**Background**

A mill with ring spinning frames still doffs by hand. Operators pull each full cop, break its yarn and push on an empty tube. The mill wants a mobile doffing trolley that one person takes from frame to frame. Its own fitters run and repair it. It should be a middle-priced machine. Volume is 200 a year.

**Goals**

- Doff and re-tube a row in one pass at 0.25 m/s or more.
- Cut each yarn; don't tear it.
- Collect 15 kg of cops and empty without tools.
- Carry 5 kg of empty tubes at hand height, with a hand leaning there at 100 N.
- Run 2 hours on its own 24 V battery at 120 W, and still work when pushed by hand.
- Stop within 200 mm at a post at the row's end, or by button, and never restart by itself.
- Stop on a jam without damage.

**Constraints**

- At most 35 kg with battery, 1.2 m long and 1.3 m high, taking 400 mm of aisle from the spindle line.
- Spindles: pitch 70 mm; tube seats 728 mm and tips 850 mm above the floor; blades 8 mm tapering to 5; whorls 25 mm across, from 670 to 720 mm high; bolsters 25 mm across.
- Running rail: top 619 mm high, from 22 to 54 mm in front of the spindle line. Low guide face: 6 mm behind that line, from 60 to 150 mm high.
- Frames differ by 2 mm either way in height.
- Tubes: 150 mm long, 22 mm at the foot, 17 mm at the top. Cops: 35 to 42 mm across, up to 150 g, with 12 mm of bare tube below the yarn and 25 mm above.
- Dry halls, much lint. Fingers kept out of gears and belts. Standard wearing parts.

## Design

**What the row demands**

At 0.25 m/s a spindle passes every 70/250 = 0.28 s. At that pace each cop must be loosened, lifted past a blade that stands 122 mm above its seat, cut free, dropped and replaced. With 41 kg of machine and 15 kg of cops, the rail carries about 550 N; a full tray and a leaning hand add 150 N.

**Design decisions**

1. **Hang on the rail.** A trolley guided by the floor would carry every dip into the 12 mm of bare tube that I have to catch. So two flanged rollers run on the rail and a third bears on the low guide face; four 100 mm floor wheels serve between frames. With the weight near the middle of the frame, the guide roller takes 550 × 162/512 = 174 N, and about 240 N with a full tray and a hand leaning on the aisle side. Slots give the front roller 2.5 mm and the drive roller 3 mm of height each way. The guide roller can move 3 mm toward the spinning frame, but only 2 mm back before its bracket meets the guide face.

2. **Two turning wheels, no reciprocating gripper.** A gripper that rises 122 mm and returns within 0.28 s averages 0.87 m/s, with a reversal at each end. Continuous wheels avoid that.
   - The star wheel has nine pockets and leans 22°. Its pitch circle of 100 mm radius rolls along the row. The pocket's flanks rise under the yarn and prise the cop off its seat.
   - The gripper wheel has ten stations and leans 38°. It holds a tube at 141 mm radius. From jaw closing to the top, the tube rises 141 × sin 38° × (1 + cos 64°) = 125 mm; the star's lift comes on top.
   - Both discs are 2 mm stainless steel 304. One hand nut holds each.

3. **Sprung jaws, opened by a cam.** A spring that shuts the jaw allows for tube tolerance; a cam that shut it would not. Each spring gives 1.35 N m, or 1.35/0.047 = 29 N on the tube. Held open it bears 1.7 N m: 32 × 1700/(π × 2.5³) = 1,108 MPa in 2.5 mm spring wire. The coil's curvature adds about a tenth; fatigue has to be worked out.

4. **One motor for everything.** Separate motors would need sensors and control to stay in step. Here a 50 mm tyre turns 1:1 with the motor at 108 rpm, which is 0.283 m/s. A 20:50 belt and 15:24 gears turn the star at 27 rpm. Gears of 27:24 and 16:32 turn the gripper at 24.3 rpm. Both take 243 spindles a minute. Four tyre turns are 628 mm against nine pitches of 630, so the tyre creeps by 0.3% and the pockets keep the step.

5. **Crossed helical gears.** The shafts cross at 79.5°, 90° and 38°. Stock bevel pairs are mostly made for 90°; crossed helical gears take any angle through their helix. They touch at a point, so they are C45 with induction-hardened teeth, module 1.5. The star pinion's teeth carry up to 2 N m/0.0159 m = 126 N in steady work, and 6/0.0159 = 377 N when the torque limiter slips. Tooth pressure and wear are still to be calculated.

6. **Torque and protection.**

| Axis | Needs | Has |
|---|---|---|
| Motor | wheels 2/2.5 = 0.8, tube feed about 0.5, rolling about 0.4: 1.7 N m | 8 N m rated, 16 peak; the jam trip allows about 1.7 A × 8/5 = 2.7 on average |
| Cross shaft | about 2 N m, peaks near 5 by estimate | limiter slips at 6 N m |
| Star wheel | peaks to 3.5 N m by estimate | at most 6 × 24/15 = 9.6 N m, or 96 N at a pocket |
| Gripper wheel | peaks to 3.5 N m by estimate | at most 6 × 24/27 × 32/16 = 10.7 N m |

   A slipping limiter also raises the motor current past a trip at 1.7 A. The roller shaft runs in two 6902 bearings; the nearer one carries about 320 N, or 480 N with a hand leaning on the rear of the tray, far below its static rating of about 2,200 N.

7. **The falling cop works the knife.** A solenoid would need timing and power. The cop lands on an aluminium treadle, which swings a hardened O1 blade past a fixed one. A light spring reopens it.

8. **Tubes queue above the spindles.** A cleated belt carries tubes into a narrow fan that holds six. The first stands on a gate rod. Each whorl pushes a wire feeler, which draws the rod aside as the next spindle tip comes under the tube. The belt offers 1.46 cleats for each spindle, so the fan can refill after a gap.

9. **A tube frame.** A folded sheet body would trap lint and hide the drive. I weld S235 tube, 20 × 20 × 1.2 mm and 20 × 30 mm round the deck, with crush sleeves at every through-bolt but the feeler's pivot. The frame is 280 mm wide, which leaves room in the aisle limit for wheels and controls.

10. **Bag and battery without tools.** The bag hangs on two 8 mm rods in open hooks. The bag bulges toward the spindles, so the rod on that side takes more, about 90 N over 645 mm: 90 × 645/8/50.3 = 144 MPa in C45, which yields at about 340. The 24 V, 15 Ah battery stands in a cradle that tilts out 20°, so the pack lifts clear in front of the deck.

**Making 200 a year**

- Frame: tube sawn or bent, lugs cut by laser; welded in a jig and painted.
- Brackets, guards, chute and discs: laser, brake and rolls, without tooling.
- Housings, disc hubs, rail rollers and feed rollers: turned aluminium. Floor wheels, guide roller and hand nuts: turned acetal.
- Gears: turned and hobbed. Dowel holes are reamed in a jig, after folding, because they locate the gear shafts.
- Gear caps: sintered PA12, since their shape would need a mould.
- Trays: vacuum-formed ABS, then routed.
- Bought: motor with freewheel, battery, belts, torque limiter, sealed bearings, switches.

**Cables**

The battery cable loops to the frame and runs in clips inside the aisle-side deck rail, above the bag's way out, to the control box. The motor, stop-button and limit-switch cables enter the same box from below.

**Order of assembly and service**

1. Weld and paint the frame; fit wheels, rollers and chute.
2. Build and time the gear train on its deck plate at the bench, then bolt it in.
3. Fit the motor bracket, shaft and motor.
4. Fit star disc, jaws on their disc, stripper, knife and gate.
5. Fit controls, fan, tube feed, belts, guards and trays.
6. Fit feeler, cradle and battery. Hang the bag last, as after every doff.

For service, the jaws come off with their disc once the stripper is off, and the motor slides out to the rear.

**Check against the brief**

| Target | Verdict |
|---|---|
| 0.25 m/s | Met by the gearing, 0.283 m/s; doffing and re-tubing to be tested. The belt wants 243/60 = 4 tubes a second, too many to lay on by hand: a hopper over the tray's throat, filled with all tips toward the spindles, must feed it and keep fingers off; whether tubes wedge in it is to be tested |
| Yarn cut | Missed: it passes 30 to 75 mm below the knife's mouth and is torn. The mouth must reach down to the yarn; the room beside chute and gate has to be worked out |
| 15 kg of cops, emptied without tools | The rods hold it and no tool is needed; drawing out a full bag is to be tested. At 150 g a cop it is full after 100 spindles, or 7 m: how long are the mill's rows? |
| 5 kg of tubes, 100 N hand | Strength met by the sum: with the hand at the tray's rear end the tray's tabs see only 70 MPa, but the tyre takes about 400 N. A motor bracket of 3 mm would then see 265 MPa, above the 235 at which S235 yields, so it is 4 mm thick: 265 × (3/4)² = 149 MPa. Formed trays to be tested. Room missed: 5 kg is about 330 tubes of 15 g, or 330 × 0.15 × 0.022 = 1.1 m² side by side; the upper tray has about 0.14 m² of floor round its openings and a 16 mm rim, so it needs higher walls; whether they stay below 1.3 m has to be worked out |
| 2 h at 120 W | Met: worn to 80%, the 15 Ah pack still gives 0.8 × 24 × 15/120 = 2.4 h. A 10 Ah pack would be about 0.7 kg lighter, but gives 24 × 10/120 = 2 h only when new and full, with no reserve for losses or ageing |
| Pushed by hand | To be tested; wheels, feed and rolling ask 1.7/0.025 = 68 N |
| One person, frame to frame | To be tested: the floor wheels don't swivel; if the trolley turns too hard, two must become castors |
| Stop within 200 mm | To be tested; there is no brake |
| No self-restart | Met: the relay drops and needs the start button |
| Jam | To be tested; the trip lies only 0.5 A above the working current and may act too soon. It can be raised, but must stay below the (2.4 + 0.9) × 5/8 = 2.1 A of a slipping limiter |
| 35 kg | Missed: about 41 kg by estimate, before the hopper, the higher tray walls, the longer knife mouth and the missing covers. Will the mill accept that, or pay for an aluminium frame, whose saving has to be worked out? |
| Length, height, aisle | Met: about 1,072, 1,172 and 365 mm; the hopper and the higher tray walls may add at most 1,300 − 1,172 = 128 mm of height |
| Height setting of 2 mm | Missed for a lower frame: the rail rollers set by 2.5 mm at the front and 3 mm at the rear, but at the middle setting the floor wheels already touch a level floor. They must shrink to 90 mm, which clears it by 5 mm, or 3 on the lowest frame; the lift onto the rail is then to be tested, and the floor along the frames checked for humps above 3 mm |
| Fingers | Missed: the lower gears can be reached from the side, and three belts are partly bare. The gap between gear pan and deck plate must be closed, and so must the side of the short belt's hood beside the motor bracket; screwed covers must enclose the long and the round belt. Their shapes have to be worked out round the star wheel's sloping tab, the idlers and the motor's screws |
| Lint | Sealed bearings; to be tested |
| Standard wearing parts | Missed in part: bearings and toothed belts are standard; jaws and their springs, knife, tyre, guide roller, floor wheels, feed bearings and cleated belt are special. Will the mill stock these as spares? |
| Middle price | Not costed; to be priced for 200 a year |

Other weak spots:

- A spindle tip catches the waiting tube by only about 2 mm; the fan needs a height setting.
- Disc edges can scuff the yarn, and must be rounded where it runs.
- The cop leans as it is drawn up and may push the spindle's blade sideways, by estimate with short peaks of up to 100 N; to be tested.
- The operator has to bring tubes from the tray to the hopper and fill the fan before a run. An empty fan may not refill reliably; if so, its guide wires must be reshaped.

The model that follows doesn't yet have the hopper, the higher tray walls, the longer knife mouth, the smaller floor wheels, the fan's height setting, the rounded disc edges and the missing covers. I can't release it until they are all made, the open sums and the price are worked out, the tests named above are passed and the mill has answered on weight, spares and row length.

design.py (build123d, millimetres) builds the pieces and their assembly, and ends with product, the parts list, where each made piece names the folder of its shop programs. Its other words: bodies: what moves as one, the first standing still; joins: how the copies of a body hold; joints: a tree, each at 0 in the pose drawn; stops: copies that meet at the end of a range; loops: pins that close a linkage; couples: gears, screws, belts and cables; followers: pushed along until they touch; rolls: how it runs on the floor; springs: their two ends; cables: drawn only; order: each copy with the way it comes from, and how far; show: about six seconds of the product at work; along: threaded on before the wire is fixed; carries: the load of its use; yearly: how many are made in a year; spec: the ratings, loads, sizes and flows of such a product; drives: what moves each axis; tools: tool points with their payload. Part 1 of 5:

FILE: design.py
"""Mobile doffing trolley for ring spinning frames. It travels toward -x; the spindles stand on its -y side."""

import math
from functools import cache

from build123d import *


X, Y, Z = Vector(1, 0, 0), Vector(0, 1, 0), Vector(0, 0, 1)
NEAR, FAR = BOTH = (-1, 1)  # working side, aisle side
FLIP = Rot(180, 0, 0)
ON_BASE = (Align.CENTER, Align.CENTER, Align.MIN)
UNDER_BASE = (Align.CENTER, Align.CENTER, Align.MAX)


def sin(degrees):
    return math.sin(math.radians(degrees))


def cos(degrees):
    return math.cos(math.radians(degrees))


def polar(radius, degrees):
    return radius * cos(degrees), radius * sin(degrees)


def turned(point, degrees, about=(0, 0)):
    """A corner (x, y, ...) turned about the origin and then moved to about."""
    x, y, *rest = point
    return (about[0] + x * cos(degrees) - y * sin(degrees), about[1] + x * sin(degrees) + y * cos(degrees), *rest)


def at(origin, axis=Z, x_dir=None):
    """A place whose z runs along axis."""
    return Plane(origin=origin, x_dir=x_dir, z_dir=axis).location


def side_plane(y):
    """For plates drawn in x and z; their thickness runs from y toward the working side."""
    return at((0, y, 0), -Y, X)


def end_plane(x):
    """For plates drawn in y and z; their thickness runs from x toward the rear."""
    return at((x, 0, 0), X, Y)


def facing(side, x, y, z):
    """A place whose z runs across the trolley toward that side, and whose y is up."""
    return at((x, y, z), side * Y, -side * X)


def rearward(x, y, z):
    return at((x, y, z), X, Y)


def forward(x, y, z):
    return at((x, y, z), -X, Y)


def downward(x, y, z):
    return at((x, y, z), -Z, X)


def spot(place, *point):
    return (place * Pos(*point)).position


def way(place, direction=Z):
    return spot(place, *direction) - place.position


# ---------------------------------------------------------------- Standard parts

PITCH = {3: 0.5, 4: 0.7, 5: 0.8, 6: 1, 8: 1.25, 10: 1.5}
CLEAR = {3: 3.4, 4: 4.5, 5: 5.5, 6: 6.6, 8: 9, 10: 11}
CAP_HEAD = {4: (7, 3), 5: (8.5, 4), 6: (10, 5)}  # ISO 4762: across, key
BUTTON_HEAD = {3: (5.7, 1.65, 2), 4: (7.6, 2.2, 2.5), 5: (9.5, 2.75, 3), 6: (10.5, 3.3, 4), 8: (14, 4.4, 5)}  # ISO 7380: across, high, key
NUT = {4: (7, 3.2, 5), 5: (8, 4.7, 6.2), 6: (10, 5.2, 7), 8: (13, 6.8, 9.2), 10: (16, 8.4, 11.4)}  # across flats, high, high with insert
BEARING = {"624": (4, 13, 5), "6001": (12, 28, 8), "6900": (10, 22, 6), "6901": (12, 24, 6), "6902": (15, 28, 7)}
SEAT = {name: outside / 2 - 0.005 for name, (_, outside, _) in BEARING.items()}  # radius of a housing's bore, K7
CLIP_GROOVE, CLIP_W = 11.5, 1.1  # DIN 471, shaft 12
HOOK_D, PIVOT_HOLE, STAY_THREAD, CLINCH_HOLE = 3, 6.2, 12, 8.7  # eyes for spring hooks; M6 pivots; depth of the threads in stays and studs; M6 self-clinching nuts
EDGE_BREAK, FINGER_ROUND = 0.2, 60  # brushed on sheets that a hand meets and the tumbler can't take; the shortest rim that is brushed
TAPPING_CORE, SMALL_CORE = 3.2, 2.2  # ST4.2, ST2.9
PIN_D, PIN_L, THIN_NUT, WASHER_T, WAVE_T = 4, 20, 3, 1.6, 0.5  # spring pins; M6 thin nuts and washers

# ---------------------------------------------------------------- Frame

# The spinning frame that it suits: blades 8 across at the tube's seat and 5 at the tip, whorls 25 across from z = 670 to 720, bolsters up to 25 across,
# and cops 35 to 42 across, with 12 of bare tube under the yarn cone and 25 above the nose
SPINDLE_PITCH, ROW_Y, SEAT_Z, SPINDLE_TIP_Z = 70, -200, 728, 850
TUBE, WALL, TUBE_R = 20, 1.2, 2
SLEEVES = {4: (8, 1.2), 5: (8, 1.2), 6: (10, 1.5), 8: (12, 1.5)}  # crush sleeves, welded in and dressed flush wherever a bolt goes through a tube: outside, wall
SLEEVE_HOLE = {size: outside + 0.1 for size, (outside, _) in SLEEVES.items()}
LENGTH, WIDTH = 700, 280
OUTER, MIDDLE, INNER = WIDTH / 2, WIDTH / 2 - TUBE / 2, WIDTH / 2 - TUBE  # y of a side frame's faces and middle
FRONT_X, REAR_X = TUBE / 2, LENGTH - TUBE / 2
BOTTOM_Z, BOW_R = 110, 65
DECK_TOP, DECK_H, DECK_FRONT = 690, 30, -122
DECK_UNDER, DECK_Z = DECK_TOP - DECK_H, DECK_TOP - DECK_H / 2
MID_RAIL_Z, MID_POST_X = 560, 350
FLOOR_CROSS_X, FLOOR_SCREW_Y = (170, 560), 108
FRONT_CROSS_Z = (180, 338, 437, 600)
REAR_CROSS_Z, BOX_CROSS_Z, TOP_CROSS_Z = 597, 800, 1106
CHUTE_CROSS_X, CHUTE_CROSS_Z = 566, 670
TOP_BOW_X, TOP_BOW_Z, TOP_TAB_END = 360, 1110, -184
KNEE_Z, KNEE_X, KNEE_POST_X = 932, 424, 566
KNIFE_POST_X, KNIFE_POST_TOP = 433, 774
SIDE_BOW = [(FRONT_X, 0, DECK_UNDER), (FRONT_X, 0, BOTTOM_Z), (REAR_X, 0, BOTTOM_Z), (REAR_X, 0, DECK_UNDER)]
TOP_BOW = [(0, -OUTER, TOP_BOW_Z), (0, MIDDLE, TOP_BOW_Z), (0, MIDDLE, DECK_TOP)]
SLANT_RUN, SLANT_RISE = KNEE_X - TOP_BOW_X, TOP_BOW_Z - TUBE / 2 - KNEE_Z
SLANT = math.degrees(math.atan2(SLANT_RUN, SLANT_RISE))
HOOP_Z, HOOP_BAR, HOOP_R = 318, (6, 20), 42
HOOP = [(-3, -INNER, 0), (-3, -182, 0), (764, -152, 0), (764, OUTER + 3, 0), (LENGTH - TUBE, OUTER + 3, 0)]
HANDLE_Z, HANDLE_TILT, HANDLE_BAR, HANDLE_R = 769, 11, (6, 25), 45
HANDLE = [(0, -OUTER - 3, 0), (138, -OUTER - 3, 0), (138, OUTER + 3, 0), (0, OUTER + 3, 0)]
FENDER = [(684, 230), (736, 219, 30), (762, 178, 40), (750, 147, 20), (715, 136, 30), (676, 136)]
LUG_T, PLATE_T, SHEET_T = 4, 3, 2
POST_TOP, THICK_LUG_T, PAD_T = TOP_CROSS_Z + TUBE / 2, 6, 5
FLOOR_PLATE, FLOOR_T = (146, 584), 1
STRIP_FROM, STRIP_H, STRIP_Z, STRIP_SCREW_X = 290, 22, 674, (350, 500, 648)
PLATE_BOLT_X = (146, 263)
ROLLER_SET, BRACKET_SET, GUIDE_SET = 2.5, 3, 3  # slots set the height of each rail roller and the lean, so that the wheels meet the spindles

# ---------------------------------------------------------------- Wheels and rollers

WHEEL_D, WHEEL_X, WHEEL_Y = 100, (90, 526), 134
FLOOR_WHEEL = [(0, 23.5), (10, 23.5), (10, 20), (13.96, 20), (13.96, 4, -0.5), (24, 4, -1), (24, 8, 1), (WHEEL_D / 2, 8, 6), (WHEEL_D / 2, 26, 8), (0, 26)]
RETAINER_T, RETAINER_SCREWS = 1.5, [(-19, 0), (19, 0)]  # a horseshoe plate keeps the two bearings in each plastic wheel
AXLE_SEAT, BEARING_PAIR, WHEEL_LUG_TOP = WHEEL_Y + 4, 2 * BEARING["6001"][2], BOTTOM_Z + 2
AXLE_CLIP = AXLE_SEAT + BEARING_PAIR
AXLE_END = [(7.5, AXLE_SEAT, -0.3), (6, AXLE_SEAT), (6, AXLE_CLIP), (CLIP_GROOVE / 2, AXLE_CLIP), (CLIP_GROOVE / 2, AXLE_CLIP + CLIP_W), (6, AXLE_CLIP + CLIP_W), (6, AXLE_CLIP + 3, -0.5), (0, AXLE_CLIP + 3)]
AXLE = [(r, -z, *c) for r, z, *c in AXLE_END[::-1]] + AXLE_END
STUB_AXLE = [(0, INNER - THICK_LUG_T - 4), (7.5, INNER - THICK_LUG_T - 4, -0.5), *AXLE_END]
RAIL_Z, TREAD_D, FLANGE_D = 644, 50, 62  # both rail rollers
FRONT_ROLLER_X, DRIVE_X, TREAD_Y = -40, 745, -146
FRONT_ROLLER = [(11, 0, -0.5), (TREAD_D / 2, 0, -1), (TREAD_D / 2, 32), (FLANGE_D / 2, 32, -1), (FLANGE_D / 2, 39, -2), (26.2, 39), (26.2, 35), (14, 35, -0.5), (14, 6), (11, 6)]
ROLLER_CAP = [(11, 22), (14.03, 22, -0.5), (14.03, 35), (26, 35), (26, 40, -1), (0, 40), (0, 30), (11, 30)]
STUB_NECK, STUB_FLAT = (14, -11.5, -6), 5.1  # the stub's neck (across, from, to) has two flats, which the lug's slot holds while the nut is turned
ROLLER_STUB = [(0, -28), (5, -28, -1), (5, -14), (3.8, -14), (3.8, STUB_NECK[1]), (STUB_NECK[0] / 2, STUB_NECK[1], -0.5), (STUB_NECK[0] / 2, STUB_NECK[2]), (9, STUB_NECK[2], -0.3), (9, 4, -0.3), (8, 4), (8, 6, -0.3),
               (6, 6), (6, 22), (CLIP_GROOVE / 2, 22), (CLIP_GROOVE / 2, 22 + CLIP_W), (6, 22 + CLIP_W), (6, 25, -0.5), (0, 25)]
GUIDE_X, GUIDE_Y, GUIDE_Z, GUIDE_H, GUIDE_W, GUIDE_SCREW_X = 366, -185, 67, 80, 40, 13
GUIDE_BACK, GUIDE_STUB_Z = GUIDE_Y + 25 + PLATE_T, BOTTOM_Z - TUBE
GUIDE_STUB = (GUIDE_BACK + PAD_T, 4 - INNER)
GUIDE_ROLLER = [(7.125, 0, -0.5), (21, 0, -1), (21, GUIDE_H - 1, -1), (7.125, GUIDE_H - 1, -0.5)]
GUIDE_SLEEVE = [(4.25, 0), (7, 0, -0.5), (7, GUIDE_H, -0.5), (4.25, GUIDE_H)]

# ---------------------------------------------------------------- Travel drive

MOTOR_Z, MOTOR_D, MOTOR_BOLT_R, MOTOR_SHAFT, MOTOR_WAY = RAIL_Z + 95, 126, 30, 14, 30  # it slides in from the rear, rising at that angle
CHEEK_Y, BRACKET_T = (-127, 29), 4  # inner faces of the motor bracket, and its thickness: at 3 it would yield under a hand on the tray's rear end
BRACKET_BOLT_Y, BRACKET_X = (-88, -5), LENGTH + WASHER_T  # the packing under the bracket keeps it off the welds
BRACKET_BOLTS = [(y, z) for y in BRACKET_BOLT_Y for z in (DECK_Z, REAR_CROSS_Z)]
HOUSING_SCREWS = [polar(18.5, a) for a in (90, 210, 330)]
DRIVE_HOUSING = [(SEAT["6902"], 0, -0.5), (24, 0, -0.5), (24, 12, -1.5), (11, 12, -0.5), (11, 7), (SEAT["6902"], 7)]
DRIVE_SHAFT = [(0, -180.5), (6, -180.5, -0.5), (6, TREAD_Y + 1), (7.5, TREAD_Y + 1, -0.5), (7.5, CHEEK_Y[0] - BRACKET_T), (9, CHEEK_Y[0] - BRACKET_T, -0.3),
               (9, CHEEK_Y[1] + BRACKET_T, -0.3), (7.5, CHEEK_Y[1] + BRACKET_T), (7.5, 52, -0.3), (MOTOR_SHAFT / 2, 52), (MOTOR_SHAFT / 2, 74, -0.5), (0, 74)]
DRIVE_KEYS = [(4, 20, -157, 6), (5, 16, 63, MOTOR_SHAFT / 2)]  # DIN 6885: wide, long, y of the middle, radius of the seat
DRIVE_HUB = [(6, 0, -0.5), (19, 0, -0.5), (19, 33), (FLANGE_D / 2, 33, -1), (FLANGE_D / 2, 40, -1.5), (9.5, 40, -0.5), (9.5, 36), (6, 36, -0.5)]  # its screw is sunk, to pass the bolsters
TYRE_W, KEYWAY_DEPTH, KEYWAY_TIGHT, HUB_KEYWAY, HUB_THREAD = 32, {4: 2.5, 5: 3}, 0.02, 7.8, 13
# HTD 5M belts turn the rail roller, 1:1, and the cross shaft, 2.5:1. The star's pockets run on the tubes as a pinion does on a rack, and the tyre creeps by the 0.3% that this asks.
# Prising, lifting and the jaws' cam take about 2 N m at the cross shaft; its torque limiter slips at 6, and the motor's current then passes the jam trip
BELT_PITCH, BELT_W, BELT_LAND, BELT_T, PULLEY_W = 5, 15, 0.57, 1.75, 20
MOTOR_TEETH, CROSS_TEETH, SHORT_BELT_Y, LONG_BELT_Y = 20, 50, 62, 84
LIMITER_D, LIMITER_ENDS, LIMITER_WEB, LIMITER_SCREW = 45, (-23, 14), 6, -17  # along the shaft from the belt's middle; the pulley's web lies between its two linings
# The long belt has teeth on both faces. Two idlers wrap its outer face round the motor's pulley, so the cross shaft turns against the motor; the rear idler, on the slack side, tensions it in a slot
BELT_IDLERS, BELT_IDLER_L, BELT_IDLER_SET, LONG_BELT_T = [(732, 774), (783, 736)], 22, 3, 2 * BELT_LAND
IDLER_BRACKET_Y, IDLER_TAB, IDLER_BOLT_Y, IDLER_BOLT_Z = LONG_BELT_Y + BELT_IDLER_L / 2 + LUG_T, (18, 19), 80, (DECK_Z, BOX_CROSS_Z)
ROUND_BELT_D, ROUND_BELT_Y, FEED_PULLEY_R = 5, 46, (17, 18)
HOOD_T, HOOD_Y, HOOD_REAR, HOOD_Z, HOOD_SCREW_Y = 1, (42, 108), 807, (587, 816), 115  # the hood over the motor's pulleys
HOOD_SCREW_Z = (REAR_CROSS_Z, BOX_CROSS_Z)
HOOD_PLATE_Y, HOOD_NOTCH, HOOD_PLATE_SCREWS = (36, 106), (70, 658), [(46, z) for z in (REAR_CROSS_Z, DECK_Z)]  # its front wall, and the corner that is cut out for the long belt
HOOD_PLATE_TOP, HOOD_FLOOR = BOX_CROSS_Z - TUBE / 2, 103
NIP_FOOT, NIP_W, NIP_LEGS, NIP_SCREWS = (72, 90), 32, [(25, 26), (-16, 144)], [(79, LONG_BELT_Y + s * 8) for s in BOTH]  # the tongue over the cross shaft's pulley, each leg with its bend and length

# ---------------------------------------------------------------- Gear train: crossed helical gears of hardened steel, greased, over a pan and under caps

MODULE, GEAR_W, BACKLASH, PRESSURE_ANGLE = 1.5, 12, 0.2, 20
STAR_TILT, STAR_HEADING, GRIPPER_TILT, GRIPPER_HEADING = 22, 29, 38, 8
STAR_AXIS = way(Rot(0, 0, STAR_HEADING) * Rot(0, -STAR_TILT, 0))
STAR_SHAFT_ANGLE, HELIX = math.degrees(math.acos(-STAR_AXIS.Y)), 45
GEARS = {  # teeth, helix angle (right-handed if positive), bore, hub diameter, hub length, length of the nose that bears on a ball bearing
    "star pinion": (15, -HELIX, 12, 22, 12, 0),
    "star gear": (24, HELIX - STAR_SHAFT_ANGLE, 12, 24, 14, 0),
    "column pinion": (27, -HELIX, 12, 22, 12, 0),
    "column gear": (24, -HELIX, 10, 20, 12, 16),
    "head pinion": (16, -GRIPPER_TILT / 2, 10, 20, 10, 1),
    "head gear": (32, -GRIPPER_TILT / 2, 12, 24, 10, 0),
}
GEAR_R = {name: g[0] * MODULE / cos(g[1]) / 2 for name, g in GEARS.items()}
GEAR_PIN = {name: GEAR_W / 2 + g[4] / 2 for name, g in GEARS.items()}  # cross pin, from the middle of the teeth
STAR_CENTRES, COLUMN_CENTRES, HEAD_CENTRES = (GEAR_R[f"{n} pinion"] + GEAR_R[f"{n} gear"] for n in ("star", "column", "head"))
COLUMN_X, COLUMN_Y, CROSS_Z = 179, -27, 659
CROSS_X = COLUMN_X - COLUMN_CENTRES
PLATE_TOP = DECK_TOP + PLATE_T
STAR_PINION_Y, STAR_DEPTH, STAR_TAB_DEPTH, STAR_TAB_W = -70.5, 133.5, 98, 60  # depths run down a wheel's axis from its disc
STAR_IN = STAR_AXIS.cross(Y).normalized()  # from the star pinion to its gear
STAR = Pos(Vector(CROSS_X, STAR_PINION_Y, CROSS_Z) + STAR_IN * STAR_CENTRES + STAR_AXIS * STAR_DEPTH) * Rot(0, 0, STAR_HEADING) * Rot(0, -STAR_TILT, 0)
HEAD_Z, HEAD_DEPTH, COLUMN_FLAT, HEAD_PLATE_T = 877, 54, 13, 6
HEAD = Pos(COLUMN_X, COLUMN_Y, HEAD_Z) * Rot(0, 0, GRIPPER_HEADING)
GRIPPER = HEAD * Pos(0, -HEAD_CENTRES, 0) * Rot(0, -GRIPPER_TILT, 0) * Pos(0, 0, HEAD_DEPTH)
COLUMN_H = HEAD_Z - GEAR_W / 2 - GEARS["head pinion"][4] - GEARS["head pinion"][5] - PLATE_TOP
HEAD_SCREW_DROP, NECK_DOWEL_DROP, COLUMN_BOSS = (33, 57), (44, 67), (22, 58)  # below the mesh; above the foot
DOWEL_L, DOWEL_BORE, DOWEL_SLIP, BLOCK_DOWEL_DEPTH = 12, 3.98, 4.02, 8  # dowels in holes that are reamed in a jig, after folding, set every centre distance
DOWEL_FLOAT = 0.5  # of two dowels between the same pieces, the second stands in a milled slot with this room toward the first and away from it
FOOT_T, FOOT_SCREWS, COLUMN_FLAT_FROM = 6, [polar(21.5, a) for a in (55, 170, 285)], 109
FOOT_DOWELS = [polar(21.5, a) for a in (110, 230)]
COLUMN_FOOT_SCREWS, COLUMN_FOOT_DOWELS = ([turned(p, GRIPPER_HEADING) for p in pattern] for pattern in (FOOT_SCREWS, FOOT_DOWELS))
COLUMN = [(SEAT["6900"], 0, -0.5), (26.5, 0, -0.5), (26.5, FOOT_T, -0.5), (14, FOOT_T), (14, COLUMN_BOSS[0]), (16, COLUMN_BOSS[0]), (16, COLUMN_H, -0.5), (SEAT["6900"], COLUMN_H, -0.5),
          (SEAT["6900"], COLUMN_H - 6), (8, COLUMN_H - 6), (8, COLUMN_H - 7), (5.5, COLUMN_H - 7), (5.5, 7), (8, 7), (8, 6), (SEAT["6900"], 6)]
COLUMN_SHAFT = [(0, CROSS_Z - 7), (5, CROSS_Z - 7, -0.5), (5, HEAD_Z + 7, -0.5), (0, HEAD_Z + 7)]
HUB_DEPTH, DOWEL_R, HUB_FLANGE, HUB_PIN_DEPTH = 20, 15, 6, 13
DISC_HUB = [(6, -HUB_DEPTH), (7.75, -HUB_DEPTH), (7.75, -19), (11, -19, -0.5), (11, -HUB_FLANGE), (24, -HUB_FLANGE, -0.5), (24, 0, -0.5), (6, 0, -0.5)]
STAR_HOUSING_H, BRACE_FLAT, BRACE_T, STAR_FLAT = STAR_TAB_DEPTH - HUB_DEPTH, 16, 5, (10, 52)
STAR_HOUSING = [(SEAT["6901"], 0, -0.5), (28, 0, -0.5), (28, FOOT_T, -0.5), (17.5, FOOT_T), (17.5, STAR_HOUSING_H, -1), (SEAT["6901"], STAR_HOUSING_H, -0.5), (SEAT["6901"], STAR_HOUSING_H - 6), (9.5, STAR_HOUSING_H - 6),
                (9.5, STAR_HOUSING_H - 7), (6.5, STAR_HOUSING_H - 7), (6.5, 7), (9.5, 7), (9.5, 6), (SEAT["6901"], 6)]
STAR_FOOT_SCREWS, STAR_FOOT_DOWELS = ([polar(23, a) for a in angles] for angles in ((0, 100, 230), (50, 290)))
BRACE = at(STAR.position, way(STAR, -Y), way(Rot(0, 0, STAR_HEADING), X)) * Pos(0, 0, BRACE_FLAT)
BRACE_COLUMN, BRACE_FOOT, BRACE_GAP = tuple(spot(BRACE.inverse(), COLUMN_X, COLUMN_Y, PLATE_TOP))  # the column's foot as the brace sees it
BRACE_STAR_DEPTH, BRACE_COLUMN_SCREWS, BRACE_STAR_DOWEL, BRACE_COLUMN_DOWEL = (58, 76), [(-9, 31), (9, 49)], 67, (8, 31)
BRACE_SCREWS = [turned((0, -depth), STAR_TILT) for depth in BRACE_STAR_DEPTH] + [(BRACE_COLUMN + x, BRACE_FOOT + z) for x, z in BRACE_COLUMN_SCREWS]
BRACE_DOWELS = [turned((0, -BRACE_STAR_DOWEL), STAR_TILT), (BRACE_COLUMN + BRACE_COLUMN_DOWEL[0], BRACE_FOOT + BRACE_COLUMN_DOWEL[1])]
HEAD_PLATE = [*(turned((x, y, 3), GRIPPER_TILT) for x, y in ((-16, 38.5), (16, 38.5), (16, 15), (-20, 12))), (-11.6, -19, 3), (11, -20, 3), (11, -73, 3), (-10, -73, 3), (-28, -37, 6), (-42, -20, 6)]
STUD_END = [(6, 1.5), (3, 1.5), (3, 4), (4, 4), (4, 12, -0.8), (0, 12)]  # M8 for the hand nut
STAR_SHAFT = [(0, -STAR_DEPTH - 7), (6, -STAR_DEPTH - 7, -0.5), (6, -STAR_TAB_DEPTH - CLIP_W), (CLIP_GROOVE / 2, -STAR_TAB_DEPTH - CLIP_W), (CLIP_GROOVE / 2, -STAR_TAB_DEPTH), (6, -STAR_TAB_DEPTH), *STUD_END]
HEAD_TOP, HEAD_BOTTOM = 13, 46
HEAD_HOUSING = [(SEAT["6901"], -HEAD_BOTTOM, -0.5), (24, -HEAD_BOTTOM, -0.5), (24, -HEAD_TOP, -0.5), (SEAT["6901"], -HEAD_TOP, -0.5), (SEAT["6901"], -HUB_DEPTH - 6), (9.5, -HUB_DEPTH - 6), (9.5, 6 - HEAD_BOTTOM), (SEAT["6901"], 6 - HEAD_BOTTOM)]
HEAD_FLAT, HEAD_SCREWS, CAM_SCREWS = HEAD_CENTRES - COLUMN_FLAT - HEAD_PLATE_T, [(-10.5, 32), (10.5, 32)], [polar(18, a) for a in (15, 165, 270)]
HEAD_DOWELS = [(-10, 21), (10, 21)]
HEAD_PLATE_SCREWS, HEAD_PLATE_DOWELS = ([turned((x, HEAD_DEPTH - depth), GRIPPER_TILT) for x, depth in housing] + [(0, -drop) for drop in neck] for housing, neck in ((HEAD_SCREWS, HEAD_SCREW_DROP), (HEAD_DOWELS, NECK_DOWEL_DROP)))
GEAR_CAP_SCREW, PINION_CAP_SCREW = 41, 28  # down the gripper's axis; below the mesh
GEAR_CAPS = {"head gear": (24, 28, 29.5, 9, 38, 18), "head pinion": (16, 16.5, 18.5, 10, 43, 9)}  # radius of the seat, inside, outside; length of the collar, in all; reach toward the mate
CAP_END, CAP_SCREW = 2, 5
GRIPPER_SHAFT = [(0, -HEAD_DEPTH - 17), (6, -HEAD_DEPTH - 17, -0.5), (6, -HEAD_BOTTOM - CLIP_W), (CLIP_GROOVE / 2, -HEAD_BOTTOM - CLIP_W), (CLIP_GROOVE / 2, -HEAD_BOTTOM), (6, -HEAD_BOTTOM), *STUD_END]
BLOCK_Y, BLOCK_W, BLOCK_T, BLOCK_SCREW, BLOCK_UNDER, BLOCK_BORE = (-48, 58), 40, 12, 14, 17, 19  # outer faces of the cross shaft's bearing blocks
CROSS_KEY, CROSS_END = (4, 20, LONG_BELT_Y - 2, 6), LONG_BELT_Y + LIMITER_ENDS[1]  # DIN 6885: wide, long, y of the middle, radius of the seat
CROSS_SHAFT = [(0, STAR_PINION_Y - 7), (6, STAR_PINION_Y - 7, -0.5), (6, BLOCK_Y[0] - CLIP_W), (CLIP_GROOVE / 2, BLOCK_Y[0] - CLIP_W), (CLIP_GROOVE / 2, BLOCK_Y[0]), (6, BLOCK_Y[0]),
               (6, BLOCK_Y[1]), (CLIP_GROOVE / 2, BLOCK_Y[1]), (CLIP_GROOVE / 2, BLOCK_Y[1] + CLIP_W), (6, BLOCK_Y[1] + CLIP_W), (6, CROSS_END, -0.5), (0, CROSS_END)]
CROSS_PINS = [STAR_PINION_Y + GEAR_PIN["star pinion"], COLUMN_Y + GEAR_PIN["column pinion"]]
COLUMN_PINS = [CROSS_Z + GEAR_PIN["column gear"], HEAD_Z - GEAR_PIN["head pinion"]]
STAR_PINS, GRIPPER_PINS = [GEAR_PIN["star gear"] - STAR_DEPTH, -HUB_PIN_DEPTH], [-GEAR_PIN["head gear"] - HEAD_DEPTH, -HUB_PIN_DEPTH]
TIMING = (113, -37, -28)
PAN_T, PAN_X, PAN_Y, PAN_Z, PAN_GATE_Y = 1, (58, 213), (-97, 100), (614, 658), 68  # the rear wall ends before the long belt
PAN_STAYS, PAN_STAY_L = [(200, -75), (85, 40), (200, 52)], DECK_TOP - PAN_Z[0] - PAN_T
PAN_STAY = [(0, 0), (4, 0, -0.3), (4, PAN_STAY_L, -0.3), (0, PAN_STAY_L)]

# ---------------------------------------------------------------- Star wheel, gripper wheel and jaws

DISC_T, STAR_TEETH, STATIONS, STAR_PHASE = 2, 9, 10, 3
# The star's pitch circle, R100, rolls on the row. Each pocket, 27 wide, takes a tube's bare foot; its two flanks rise under the yarn cone, prise the cop off its seat and lift it 12 to 25 to the jaws
STAR_TOOTH = [(93.5, -11.5, 11), (93.5, 11.5, 11), (113, 14.5, 30), (123.5, 21.5, 7), (*polar(126, 20), 60), (*turned((123.5, -21.5), 40), 7), (*turned((113, -14.5), 40), 30)]
GRIPPER_STATION = [(160, -28, 9), (102, -14, 13), (102, 15, 13), (149, 15, 8), (158, 42, 30)]
HAND_NUT_D, HAND_NUT_H, HAND_NUT_LOBES, SCALLOP_D, SCALLOP_R, INSERT_D, INSERT_HOLE, INSERT_L = 82, 15, 6, 44, 60, 9, 8.95, 10
HAND_NUT = [(INSERT_HOLE / 2, 0), (HAND_NUT_D / 2, 0, -0.5), (HAND_NUT_D / 2, HAND_NUT_H, 6), (0, HAND_NUT_H), (0, INSERT_L + 1), (INSERT_HOLE / 2, INSERT_L + 1)]
JAW_T, JAW_PIVOT_R, JAW_BEHIND, JAW_SWING, JAW_FOLLOWER = 2, 98, 17, 17, (-18, 20)
JAW_NECK, JAW_JOGGLE, JAW_RISE, JAW_TIP = (15, -4, 16), 40, 8, (62, -2, 12)  # the neck and the upturned tip: x, from y, to y
JAW_NOTCH = [(61, 33.5, 2), (56, 36, 2), (47, 31, 3), (38, 35, 2), (34, 30, 4)]
JAW_POST, JAW_POST_L, JAW_HOLD = (40, 13.25), 8, (-6, 13)  # for the spring's leg; for a loose pin that holds the jaw open while the disc is lifted on or off the cam
# Each jaw is welded to a hub with two flanged plastic bushes, which run dry on the pin and keep the jaw off the disc
JAW_BUSH, JAW_BUSH_FLANGE, JAW_HUB_L, JAW_SPIGOT = (8, 10, 5.5), (15, 1), 16, 12
JAW_HUB = [(JAW_BUSH[1] / 2, 0, -0.3), (JAW_SPIGOT / 2, 0, -0.3), (JAW_SPIGOT / 2, JAW_T), (7, JAW_T), (7, JAW_HUB_L, -0.3), (JAW_BUSH[1] / 2, JAW_HUB_L, -0.3)]
JAW_SHANK = JAW_HUB_L + 2 * JAW_BUSH_FLANGE[1] + 0.2
JAW_PIN = [(0, -9), (2, -9, -0.5), (2, -1.5), (1.5, -1.5), (1.5, 0), (3.98, 0, -0.3), (3.98, JAW_SHANK), (9.3, JAW_SHANK), (9.3, 21), (0, 21)]
JAW_PIN_AF, JAW_SPARE, JAW_SHUT = 16, 1, (6, 7, 8, 9)  # the stations on the rising side are shut
# A torsion spring on each pin shuts the jaw with 1.35 N m, which is 29 N on a tube; held open it bears 1.7 N m and 1100 MPa
JAW_WIRE, JAW_COIL_R, JAW_COIL_PITCH, JAW_COIL_Z, JAW_WOUND, JAW_PRELOAD = 2.5, 9, 2.9, 4.4, 1485, 62
JAW_LEGS, JAW_HOOK_L, JAW_HOOK_R = (20, 45), 9, 3
JAW_ANCHOR = turned((-JAW_LEGS[0], JAW_COIL_R), JAW_WOUND)
FOLLOWER_SLEEVE, SLEEVE_D, CAM_T = 12, 6, 4
FOLLOWER_R = [math.hypot(*turned(JAW_FOLLOWER, a, (JAW_PIVOT_R, 0))) for a in (0, JAW_SWING)]
CAM_OPEN, CAM_SHUT = (r - BEARING["624"][1] / 2 for r in FOLLOWER_R)
CAM_GRIPS, CAM_LETS_GO, CAM_BLEND = (222, 233), (-10, 23), 8  # each ramp, from and to: the jaws shut while the star still holds the cop up
STRIPPER_Z, STRIPPER_RISE = 1022, 29  # its foot; its height over the gripper disc
STRIPPER = [*(tuple(spot(GRIPPER, *polar(r, a), STRIPPER_RISE)) for r, a in ((102, -121), (114, -90), (116, -58), (101, -24), (112, 7), (190, 26))), (322, MIDDLE, STRIPPER_Z), (TOP_BOW_X - TUBE / 2, MIDDLE, STRIPPER_Z)]
ROD_D, ROD_R, STRIPPER_D, STRIPPER_R = 5, 8, 6, 20
STRIPPER_BOLT_Z = [STRIPPER_Z + s * 12 for s in BOTH]
GUARD_X, GUARD_SCREW_X, GUARD_T = (-8, 50), (4, 38), 1.5

# ---------------------------------------------------------------- Chute and yarn knife

CHUTE_T, CHUTE_R, CHUTE_X, CHUTE_REAR = 0.8, 93, 308, CHUTE_CROSS_X - TUBE / 2
CHUTE_FAR, CHUTE_LOW, CHUTE_FRONT, CHUTE_HIGH, CHUTE_CORNER, CHUTE_SCREW_Y = 2 * CHUTE_R - INNER, 812, 853, 1022, 15, (-75, 20)
CHUTE_STEP, CHUTE_DIP, CHUTE_SHOULDER = 385, 470, 945
KNIFE_SCREWS, KNIFE_PIVOT = [(392, 792), (433, 792)], (403, 860)
KNIFE_SPACERS, KNIFE_SPACER_L, SHIELD_SCREW, KNIFE_BUFFER, BUFFER_D = [(369, 845), (455, 843), (459, 820)], 10, (424, 877), (453, 881), 10
KNIFE_T, KNIFE_ARM, KNIFE_REACH, SHIELD_T = 2, 7.5, 80, 1.5
HORN_Y = -OUTER - PLATE_T
HORN_FACE = HORN_Y - KNIFE_T
# The knife's tail rests on the second spacer and swings up to the buffer
KNIFE_REST, KNIFE_SHUT = (math.degrees(math.atan2(z - KNIFE_PIVOT[1], x - KNIFE_PIVOT[0]) + math.asin(room / math.dist((x, z), KNIFE_PIVOT))) for (x, z), room in ((KNIFE_SPACERS[1], KNIFE_ARM + 4), (KNIFE_BUFFER, -KNIFE_ARM - BUFFER_D / 2)))
KNIFE_SWING = KNIFE_SHUT - KNIFE_REST
KNIFE_SPRING_PINS = [(424, 812), turned((24, 0), KNIFE_REST, KNIFE_PIVOT)]  # in the bracket, in the tail
KNIFE_EDGE, KNIFE_BEVEL, KNIFE_BORE, YARN_BLADE = [(-69, 12), (-16, -6)], 30, 16, (334, 388, 836, 857)
TREADLE_T, TREADLE_DEPTH, TREADLE_EDGE, TREADLE_W, TREADLE_SLOTS = 2, 31.5, [(-121, -86), (-61, -56)], 140, (7, 17, 11)  # slots: number, pitch, wide
TREADLE_TOE = (30, 22)  # the pad runs on under the place where the jaws let go, clear of the chute's round front: how far, and from where across
KNIFE_BUSH, BOSS_D, BOSS_L, TREADLE_SEAT, TREADLE_FLAT = (8, 10, 12), 14, 19, 6.5, 2.6
KNIFE_BOSS = [(KNIFE_BUSH[1] / 2, 0, -0.3), (BOSS_D / 2, 0, -0.3), (BOSS_D / 2, BOSS_L, -0.3), (KNIFE_BUSH[1] / 2, BOSS_L, -0.3)]
KNIFE_HUB = [(0, -43), (2.5, -43, -0.5), (2.5, -35), (1.9, -35), (1.9, 0.1 - TREADLE_DEPTH - TREADLE_T), (TREADLE_SEAT / 2, 0.1 - TREADLE_DEPTH - TREADLE_T), (TREADLE_SEAT / 2, -TREADLE_DEPTH), (3.98, -TREADLE_DEPTH, -0.3),
             (3.98, 0), (8.02, 0, -0.3), (8.02, KNIFE_T), (12, KNIFE_T), (12, 10, -1), (6.5, 10), (6.5, 15, -0.5), (0, 15)]
HORN = [(402, 957, 2), (422, 936, 60), (477, 881, 20), (484, 858, 1.5), (506, 877, 40), (523, 902, 1), (516, 863, 60), (480, 806, 6), (440, 822, 10), (372, 829, 2), (372, YARN_BLADE[2]), YARN_BLADE[1:3], (YARN_BLADE[1], 882, 6), (398, 897, 3)]
SHIELD_FLAG, SHIELD_FOLD = [(0, 0), (21, 0), (20, 75, 10), (42, 112, 2), (24, 137, 2), (-8, 109, 4), (-5, 75, 20), (0, 45)], (402, 874)  # it stands across the chute and keeps the falling cops over the treadle
KNIFE_COVER = [(320, 892, 6), (388, 903, 8), (412, 893, 20), (434, 877, 10), (468, 859, 10), (475, 832, 10), (467, 807, 6), (362, 838, 8)]
KNIFE_WINDOW = [(337, 885, 4), (388, 891, 8), (429, 883, 10), (436, 860, 12), (419, 843, 12), (386, 843, 10), (374, 856, 4), (359, 858, 4)]

# ---------------------------------------------------------------- Trays, tube feed and gate

TRAY_T, TRAY_DRAFT, LOWER_TRAY_H, UPPER_TRAY_H, STUD_H, STUD_AF = 3, 4, 13, 16, 33, 14
TRAY_HOLES = (8.4, CLEAR[6])  # lower, upper
LOWER_TRAY_Z = TOP_BOW_Z + TUBE / 2
UPPER_TRAY_Z = LOWER_TRAY_Z + TRAY_T + STUD_H
STUDS = [(TOP_BOW_X, -164), (TOP_BOW_X, 2), (732, -136), (732, 70)]
TRAY_STUD = [(0, -45), (4, -45, -0.8), (4, -7.5), (3, -7.5), (3, -4.5), (4, -4.5), (4, 0), (STUD_AF, 0), (STUD_AF, STUD_H), (0, STUD_H)]
UPPER_TRAY = [(187, -74, 15), (189, -130, 20), (330, -182, 400), (480, -190, 900), (720, -160, 900), (905, -96, 30), (928, -22, 60), (900, 48, 40), (720, 112, 900), (470, 140, 600), (322, 108, 40)]
LOWER_TRAY = [(246, 14, 8), (338, 10, 12), (342, -182, 15), (405, -228, 40), (600, -228, 400), (752, -185, 50), (756, 110, 40), (560, 152, 300), (420, 140, 150), (320, 84, 200)]
HAND_HOLE, HAND_HOLE_SIZE = (343, -68), (188, 118)
THROAT, FEED_WINDOW = (478, 604, -161, 4), (470, 660, -175, 64)  # x0, x1, y0, y1
FEED_T, FEED_Y, FEED_ROLLERS, FEED_ROLLER_R, FEED_BELT_T, FEED_BELT_W = 2, (-156, -1), [(524, 1132), (623, 1117)], 14, 1.5, 140  # the plates leave a tube 5 of end play
# Each cleat can take one tube, and 1.46 cleats pass for each spindle, so the fan fills again after empty ones; once it is full, the cleats run by the waiting tubes
CLEATS, CLEAT, CLEAT_T, RIB, RIB_Y = 11, 5, 3, (6, 2), FEED_Y[1] - 19  # a rib, wide and high, tracks the belt in a groove of each roller
RIB_GROOVE = [(r, RIB_Y + s * (RIB[0] + 1) / 2) for r, s in ((FEED_ROLLER_R, -1), (FEED_ROLLER_R - RIB[1] - 0.5, -1), (FEED_ROLLER_R - RIB[1] - 0.5, 1), (FEED_ROLLER_R, 1))]
FEED_SLOPE = math.degrees(math.atan2(FEED_ROLLERS[1][1] - FEED_ROLLERS[0][1], FEED_ROLLERS[1][0] - FEED_ROLLERS[0][0]))
FEED_IDLER = [(0, FEED_Y[0] - 9), (4.96, FEED_Y[0] - 9, -0.5), (4.96, FEED_Y[0] + 0.3), (7, FEED_Y[0] + 0.3), (7, FEED_Y[0] + 6.8), (FEED_ROLLER_R, FEED_Y[0] + 6.8), *RIB_GROOVE,
              (FEED_ROLLER_R, FEED_Y[1] - 6.8), (7, FEED_Y[1] - 6.8), (7, FEED_Y[1] - 0.3), (4.96, FEED_Y[1] - 0.3), (4.96, FEED_Y[1] + 9, -0.5), (0, FEED_Y[1] + 9)]
FEED_DRIVER = FEED_IDLER[:-2] + [(4.96, ROUND_BELT_Y + 12, -0.5), (0, ROUND_BELT_Y + 12)]
FEED_FLAT = (4, ROUND_BELT_Y + 1, ROUND_BELT_Y + 12)  # for the pulley's set screw: from the axis, from, to
FEED_BEARING, FEED_BEARING_SCREWS = [(5.015, 0, -0.5), (22, 0), (22, 8, -1), (5.015, 8, -0.5)], [polar(13, 40), polar(13, 140)]
FEED_TOP = [(498, 1115, 20), (500, 1168, 8), (600, 1168, 8), (602, 1146, 6), (646, 1141, 10), (654, 1116, 4)]
FEED_CRESCENT = [(600, 1088, 40), (543, 1064, 60), (515, 1024, 60), (510, 985, 20), (490, 951, 8), (466, 953, 8), (472, 985, 40), (465, 1025, 60), (490, 1073, 80), (512, 1092, 8)]
FEED_CHIN = [(672, 1096), (662, 1079, 4), (600, 1079, 40), (540, 1068, 12)]
FEED_BOLT_IN, FEED_FOOT = (44, 60), (478, 962)
FEED_BOLT_Y = [y - s * d for s, y in zip(BOTH, FEED_Y) for d in FEED_BOLT_IN]
WIRE_D, WIRE_R, GUARD_WIRE_R = 3, 6, 30
BOBBIN_L, BOBBIN_D = 150, (22, 17)
LOOP_R, LOOP_Y, LOOP_END = FEED_ROLLER_R + FEED_BELT_T + CLEAT + BOBBIN_D[0] + 2, (-115, -25), 645  # the cleats pass over tubes that wait on the wires
LOOP_BAR_AT = turned((35, -LOOP_R - 5.5), FEED_SLOPE, FEED_ROLLERS[0])
LOOP_WIRE = [(*turned(p, FEED_SLOPE), 0) for p in (turned((-3, -LOOP_R), -130), (-LOOP_R * sin(65) / cos(65), -LOOP_R), (103, -LOOP_R))]
LOOP_WIRE += [(LOOP_END - FEED_ROLLERS[0][0], *LOOP_WIRE[-1][1:])]
LOOP_BAR = [(0, 0), (4, 0, -0.3), (4, FEED_Y[1] - FEED_Y[0], -0.3), (0, FEED_Y[1] - FEED_Y[0])]
GUARD_WIRE = [(536, 1110, 0), (476, 1092, 0), (448, 1030, 0), (474, 974, 0)]
TIP_WIRE_Z = FEED_ROLLERS[0][1] + LOOP_WIRE[-1][1]
TIP_WIRE = [(566, FEED_Y[0] - FEED_T - WIRE_D / 2, 1084), (584, FEED_Y[0] - FEED_T - WIRE_D / 2, 1040), (640, -148, TIP_WIRE_Z), (670, -148, TIP_WIRE_Z)]  # it holds the tip up while the base drops into the fan
# The fan leans back, so that the spindle's tip runs up into the first tube before that drops. Its sizes are given across its slot, in y, and up its wall from the outlet
FAN_TILT, FAN_W, FAN_T, FAN_BOLT_Z, FAN_POST_D = 14, 24, 1, (930, 1000), 12
FAN = Pos(608, 0, 867.5) * Rot(0, FAN_TILT, 0)
FAN_FLOOR = [(1, 205), (1, 186), (-59, 91), (-154, 25), (-187, 3)]
FAN_NOSE, FAN_OUTLET, FAN_TOP, TIP_STOP = [(-200.5, 4), (-207, 50)], (-184, 105), 226, (-220.9, 110)
FIRST_BOBBIN, BOBBIN_COUNT = (-200.2, -17.5, 4.4), 6  # y and height of the base, which stands out of the fan down to the spindles' tips, and lean
BOBBIN_TAPER = math.degrees(math.atan2((BOBBIN_D[0] - BOBBIN_D[1]) / 2, BOBBIN_L))
TIP_RAIL = [(0, -84, 115), (0, -148, 174), (0, -232, 189), (0, -267, 151), (0, *TIP_STOP), (FAN_W + 4, *TIP_STOP)]
SIDE_ROD = [(-40, 114), (-156, 206)]
TIP_RAIL_D, TIP_RAIL_X, WHISKER_D = 4, -FAN_W / 2 - FAN_T - 2, 1.5
FAN_WIRE = [(-3.5, -128, 155.6), (-3.5, -148, 174), (-3.5, -190, 136), (-3.5, -228, 82), (0.5, -180, 82), (0.5, -145, 82)]
WHISKER = [(-234, 188), (-290, 107)]
# The first tube stands on the gate rod. Each whorl pushes the feeler's hump in by 14, which draws the rod 9 aside, as the spindle behind it comes under the tube
GATE_AT, GATE_SWING, FORK_X, GATE_WIRE_D = Vector(452, -158, 779), 4.5, KNEE_POST_X + TUBE / 2, 4
GATE_HUB = [(3.015, 0, -0.3), (8, 0, -0.5), (8, 19.8, -2), (3.015, 19.8, -0.3)]
GATE_ROD = [(5, 0, 14), (22, 0, 14), (106, 0, 85), (132, 0, 85), (149.5, -35, 67), (167, -35, 67), (170, -35, 79)]
GATE_Z, GATE_PIN_L, SPRING_WELL = GATE_AT.Z + 0.1 + GATE_ROD[2][2], 24, 8.5
FORK_SCREWS = [(-MIDDLE, GATE_Z + s * 7) for s in BOTH]
SPRINGS = {"knife": (0.7, 7, 28, 31), "blade": (0.6, 10, 3.5, 19.5), "gate": (0.4, 6.5, 19, 50), "feeler": (0.9, 7, 64, 68)}  # wire, outside, coils, free length; the blade's and the gate's push, the others pull
GATE_FEELER = [(5, 0, 6), (36, 0, 6), (217, -18, -66), (241, -44.5, -76), (265, -18, -85), (311, -10, -100)]

# ---------------------------------------------------------------- Front feeler

FEELER_Y, FEELER_POST_TOP, FEELER_Z, FEELER_SWING, FEELER_T = -66, 890, 882, 30, 2
FEELER_X, FEELER_ARM, FEELER_STOP_R, FEELER_TOP, FEELER_SCREW_Z, COLLAR_Z = DECK_FRONT - THIN_NUT - 0.1, 24, 12, 946, (912, 934), 792
BLADE_Y, RAMP_FROM, RAMP_W, RAMP_ANGLE = -5, 21, 18, 45  # the stop at the end of the row meets the ramp, which pushes the feeler 12 aside; 8 trips the switch
TRIP_Y, TRIP_Z, TRIP_LUG_X, SENSOR_Y = 110, 720, (DECK_FRONT + TUBE - LUG_T - 2, 564), 136
CRANK_X, CRANK_T, CRANK_R, CRANK_LEAN, VANE_X = -132, 12, 18, 45, 580
TRIP_SLEEVE = [(6.05, 0, -0.3), (8, 0, -0.3), (8, 11.7, -0.3), (6.05, 11.7, -0.3)]
TRIP_D, TRIP_WALL, VANE_T, LINK_D, FEELER_EYE = 12, 1.5, 8, 5, (-107, FEELER_Y - 16, FEELER_Z - 1)
CRANK_PIN = (TRIP_Y + CRANK_R * sin(CRANK_LEAN), TRIP_Z + CRANK_R * cos(CRANK_LEAN))
LINK = [(FEELER_X + 2.5, FEELER_Y, FEELER_Z - FEELER_ARM), (-142, FEELER_Y, FEELER_Z - FEELER_ARM), (-143, -42, 852), (-104, *CRANK_PIN), (CRANK_X - 8.5, *CRANK_PIN)]
LINK_THREAD, LINK_HOLE, TRIP_BORE = 28, LINK_D + 0.3, TRIP_D + 0.1

# ---------------------------------------------------------------- Battery cradle, bag and controls

CRADLE_FRONT, CRADLE_Y, CRADLE_T, CRADLE_FLOOR, CRADLE_TOP, CRADLE_COLLAR_Z = -128, 100, 2, 168, 552, (205, 384)
CRADLE_PIVOT, CRADLE_STAY_R, CRADLE_TILT, CRADLE_REAR = (-14, 180), 240, 20, -4
CRADLE_BOLTS = [CRADLE_PIVOT, (CRADLE_PIVOT[0], CRADLE_PIVOT[1] + CRADLE_STAY_R)]
CRADLE_HOLES = [(x, z) for x in (-75, -60) for z in (258, 383)]
CRADLE_HANDLE = [(0, -94, 0), (0, -94, 70), (0, 94, 70), (0, 94, 0)]

CRADLE_HANDLE_AT, CRADLE_HANDLE_LEAN, CRADLE_HANDLE_D, CRADLE_HANDLE_R = (-108, 0, 530), 18, 8, 14
COVER_SCREW_Y, COVER_SCREW_Z, COVER_T = 54, 541, 1
BATTERY, BATTERY_ENDS, BATTERY_X = (110, 76, 368), (4, 65), -66
BAG_T, BAG_X, BAG_ROD_Y, BAG_ROD_Z, BAG_ROD_D = 1, (34, 634), 112, 644, 8
# The rods stay in the bag's sleeves and lie in four open hooks, between their pins. To be emptied, the bag is eased over the hooks' low lips toward the aisle,
# lowered until its rods pass under the gear pan, and drawn out between the far uprights
BAG_LEDGE_Z, BAG_LEDGE_L, BAG_HOOK_X, BAG_HOOK_BACK, BAG_HORN, BAG_LIP = 620, (70, 11), TUBE + 6, 10, 2, (4, -2.3)
BAG_ROD_L, ROD_PIN_IN = LENGTH - 2 * TUBE - 4, 9
BAG_WALL, BAG_BOTTOM, BAG_TOP, BAG_SEAM, BAG_TAPE_Y = BAG_ROD_Y + BAG_ROD_D / 2, 208, 625, 12, (-29, 41)
BAG_SECTION = [(-BAG_WALL, BAG_TOP), (-BAG_WALL, 548), (-162, BAG_BOTTOM), (BAG_WALL, BAG_BOTTOM), (BAG_WALL, BAG_TOP)]
BAG_BEND, SLEEVE_FOOT, SLEEVE_TUCK, PATCH_H, SLEEVE_PATCH_W = 12, 605, 25, 70, 90
BAG_END_X = (BAG_X[0], BAG_X[1] - BAG_SEAM - 2 * BAG_T)
BAG_BULGE = math.degrees(math.atan2(BAG_SECTION[1][0] - BAG_SECTION[2][0], BAG_SECTION[1][1] - BAG_SECTION[2][1]))
BOX_Y, BOX_Z, BOX_D, BOX_T = (-86, 16), (775, 895), 68, 1.5
BOX_MID, BOX_BACK = sum(BOX_Y) / 2, LENGTH - TUBE
BOX_BOLT_Y, GLAND_Y, CONTROL_Z, BUTTON_Y, KNOB_Y = (BOX_MID - 30, BOX_MID + 30), [BOX_MID + y for y in (-33, -11, 11, 33)], 832, BOX_MID - 22, BOX_MID + 22
GLAND_SIZES, GLAND_THREADS = {12: (15, 22, 6.6), 16: (19, 25, 8)}, (12, 16, 12, 12)  # across flats, high, bore; the battery cable takes the second
GLAND_X, BOARD_X, BOARD_SIZE, BOARD_T, BOARD_GAP = 642, 644, (90, 56), 1.6, 10
BOARD_HOLES = [(s * (BOARD_SIZE[0] / 2 - 4), k * (BOARD_SIZE[1] / 2 - 4)) for s in BOTH for k in BOTH]
SOCKETS = {"battery": (-33, 17), "motor": (-33, -12), "stop": (38, 12), "limit": (38, 2), "start": (38, -8), "speed": (24, -22)}  # on the board
STOP_Z, STOP_BOLTS, SENSOR_L = 1052, (-18, 18), 45
STOP_BOLT_Z = [STOP_Z + z for z in STOP_BOLTS]
LID_LEGS, LID_SCREW_X, LID_SCREW_Z = (18, BOX_D), (BOX_BACK - BOX_D + 11, BOX_BACK - 13), (795, 855)  # near, far: the lid comes off toward the aisle
CABLE_CLIP_X, CABLE_CLIP_Z, CABLE_OFF = (205, 45, 330, 510), (800, 940), 5  # the battery cable runs inside the far rail, above the bag's way out


# ================================================================ Features that many pieces share


def eased(points, sizes, closed):
    """Lines through points; each corner is rounded by its size, or chamfered if that is negative."""
    points, spans = [Vector(*p) for p in points], []
    for k, (p, size) in enumerate(zip(points, sizes)):
        if not size or not closed and k in (0, len(points) - 1):
            spans.append((p, None, p))
            continue
        back, on = (points[k - 1] - p).normalized(), (points[(k + 1) % len(points)] - p).normalized()
        half = back.get_angle(on) / 2
        leg = -size if size < 0 else size * cos(half) / sin(half)
        crest = p + (back + on).normalized() * size * (1 / sin(half) - 1) if size > 0 else None
        spans.append((p + back * leg, crest, p + on * leg))
    edges = []
    for k, (start, crest, end) in enumerate(spans):
        if sizes[k] and (end - start).length > 1e-6:
            edges.append(Edge.make_line(start, end) if crest is None else Edge.make_three_point_arc(start, crest, end))
        following = spans[(k + 1) % len(spans)][0]
        if (closed or k < len(spans) - 1) and (following - end).length > 1e-6:
            edges.append(Edge.make_line(end, following))
    return edges


def outline(corners, mode=Mode.ADD):
    """In a sketch: a face through corners (x, y) or (x, y, radius); a negative radius is a chamfer."""
    face = Face(Wire(eased([c[:2] for c in corners], [c[2] if len(c) > 2 else 0 for c in corners], True)))
    add(face if face.normal_at().Z > 0 else -face, mode=mode)


def rectangle(x0, x1, y0, y1, radius=0, mode=Mode.ADD):
    outline([(x0, y0, radius), (x1, y0, radius), (x1, y1, radius), (x0, y1, radius)], mode)


def holes(d, points):
    with Locations(*points):
        Circle(d / 2, mode=Mode.SUBTRACT)


def slot(width, a, b):
    with Locations(((a[0] + b[0]) / 2, (a[1] + b[1]) / 2)):
        SlotCenterToCenter(math.dist(a, b), width, rotation=math.degrees(math.atan2(b[1] - a[1], b[0] - a[0])), mode=Mode.SUBTRACT)


def dowel_slot(first, second):
    """The centres of the two ends of the second dowel's slot, which points at the first dowel."""
    share = DOWEL_FLOAT / math.dist(first, second)
    return [tuple(b + s * share * (b - a) for a, b in zip(first, second)) for s in BOTH]


def dowel_pair(first, second):
    """In a sketch: a reamed hole that locates a piece, and a slot that keeps it from turning."""
    holes(DOWEL_SLIP, [first])
    slot(DOWEL_SLIP, *dowel_slot(first, second))


def arc_slot(width, pin, centre, radius, start, swing):
    """A slot in which a pin of that diameter goes from start through swing degrees, and meets both ends."""
    spare = math.degrees((width - pin) / 2 / radius)
    ends = [turned((radius, 0), a, centre) for a in (start + spare, start + swing / 2, start + swing - spare)]
    SlotArc(Edge.make_three_point_arc(*ends), width, mode=Mode.SUBTRACT)


def revolved(profile):
    """In a part: a profile of (radius, z) corners turned about z."""
    with BuildSketch(Plane.XZ) as section:
        outline(profile)
    revolve(section.sketch, Axis.Z)


def drilled(d, start, along, depth):
    with Locations(at(start, along)):
        Cylinder(d / 2, depth, align=ON_BASE, mode=Mode.SUBTRACT)


def tapped(size, start, along, depth):
    """A blind thread, with the tap drill's hole 2.5 pitches beyond it."""
    drilled(size, start, along, depth)
    drilled(size - PITCH[size], start, along, depth + 2.5 * PITCH[size])


def dowel_hole(start, along, depth):
    """A blind reamed hole, with the drill's hole beyond it."""
    drilled(DOWEL_BORE, start, along, depth)
    drilled(PIN_D - 0.2, start, along, depth + 1)


def cross_hole(d, z, along=Y, reach=30):
    drilled(d, Z * z - along * reach, along, 2 * reach)


def hexagon(across, z0, z1, mode=Mode.ADD):
    with BuildSketch(Plane.XY.offset(z0)) as section:
        RegularPolygon(across / 2, 6, major_radius=False)
    extrude(section.sketch, z1 - z0, mode=mode)


def tube_section(w=TUBE, h=TUBE):
    with BuildSketch() as section:
        RectangleRounded(w, h, TUBE_R)
        RectangleRounded(w - 2 * WALL, h - 2 * WALL, TUBE_R - WALL, mode=Mode.SUBTRACT)
    return section.sketch


def bar_section(w, h=None):
    with BuildSketch() as section:
        Rectangle(w, h) if h else Circle(w / 2)
    return section.sketch


def sawn(length, h=TUBE, mitres=(0, 0)):
    """In a part: frame tube along z from 0; a mitre moves its cut along z by its tangent times x."""
    extrude(Plane.XY.offset(-TUBE) * tube_section(TUBE, h), length + 2 * TUBE)
    split(bisect_by=Plane((0, 0, 0), z_dir=(-sin(mitres[0]), 0, cos(mitres[0]))), keep=Keep.TOP)
    split(bisect_by=Plane((0, 0, length), z_dir=(-sin(mitres[1]), 0, cos(mitres[1]))), keep=Keep.BOTTOM)


def flat(d, z0, z1, along=-Y):
    """In a part: a milled flat at d from the z axis."""
    with Locations(at(along * d + Z * (z0 + z1) / 2, along, Z)):
        Box(z1 - z0, 80, 20, align=ON_BASE, mode=Mode.SUBTRACT)


def bent(section, points, radius):
    """In a part: stock bent along points; the section's x lies in the plane of the first bend."""
    a, b, c = (Vector(*p) for p in points[:3])
    heading = (b - a).normalized()
    toward = (c - b) - heading * (c - b).dot(heading)
    sweep(Plane(a, x_dir=toward, z_dir=heading) * section, Wire(eased(points, [radius] * len(points), False)))


def fold(plane, a, b, angle, t, radius=None):
    """In a part: a bend on the left of the edge a to b of a sheet that lies on plane; a positive angle folds up. Gives the next flange's plane: x along the edge from a, y onward."""
    radius = radius or t
    start, end = plane.from_local_coords((*a, 0)), plane.from_local_coords((*b, 0))
    along, up = (end - start).normalized(), plane.z_dir
    hinge = Axis(start + up * (radius + t if angle > 0 else -radius), along if angle > 0 else -along)
    add(Solid.revolve(Face(Wire.make_polygon([start, end, end + up * t, start + up * t])), abs(angle), hinge))
    return Plane(Vertex(start).rotate(hinge, abs(angle)).center(), x_dir=along, z_dir=up.rotate(Axis((0, 0, 0), along), angle))


def flange(plane, width, length, t, corner=0):
    """In a part: a plain flange on a plane that fold gave."""
    with BuildSketch(plane) as leaf:
        outline([(0, 0), (width, 0), (width, length, corner), (0, length, corner)])
    extrude(leaf.sketch, t)


def break_edges(sheet, t, root=None):
    """In a part: breaks the rim and the windows of a flat or folded sheet on both sides; holes, slots and bend reliefs too small for a finger stay as cut, and so does the face at root, where the sheet runs on."""
    cut = [face for face in sheet.faces() if 2 * face.area < t * sum(edge.length for edge in face.edges())]
    skin = {edge for face in sheet.faces() if face not in cut for edge in face.edges()}
    rims = [edge for face in cut if root is None or face.distance_to(root) > 1e-3 for edge in face.edges() if edge in skin]
    large = [wire for wire in Wire.combine(rims) if wire.length > FINGER_ROUND]
    chamfer([edge for edge in rims if edge.length > 2.5 * t and any(wire.distance_to(edge @ 0.5) < 1e-3 for wire in large)], EDGE_BREAK)
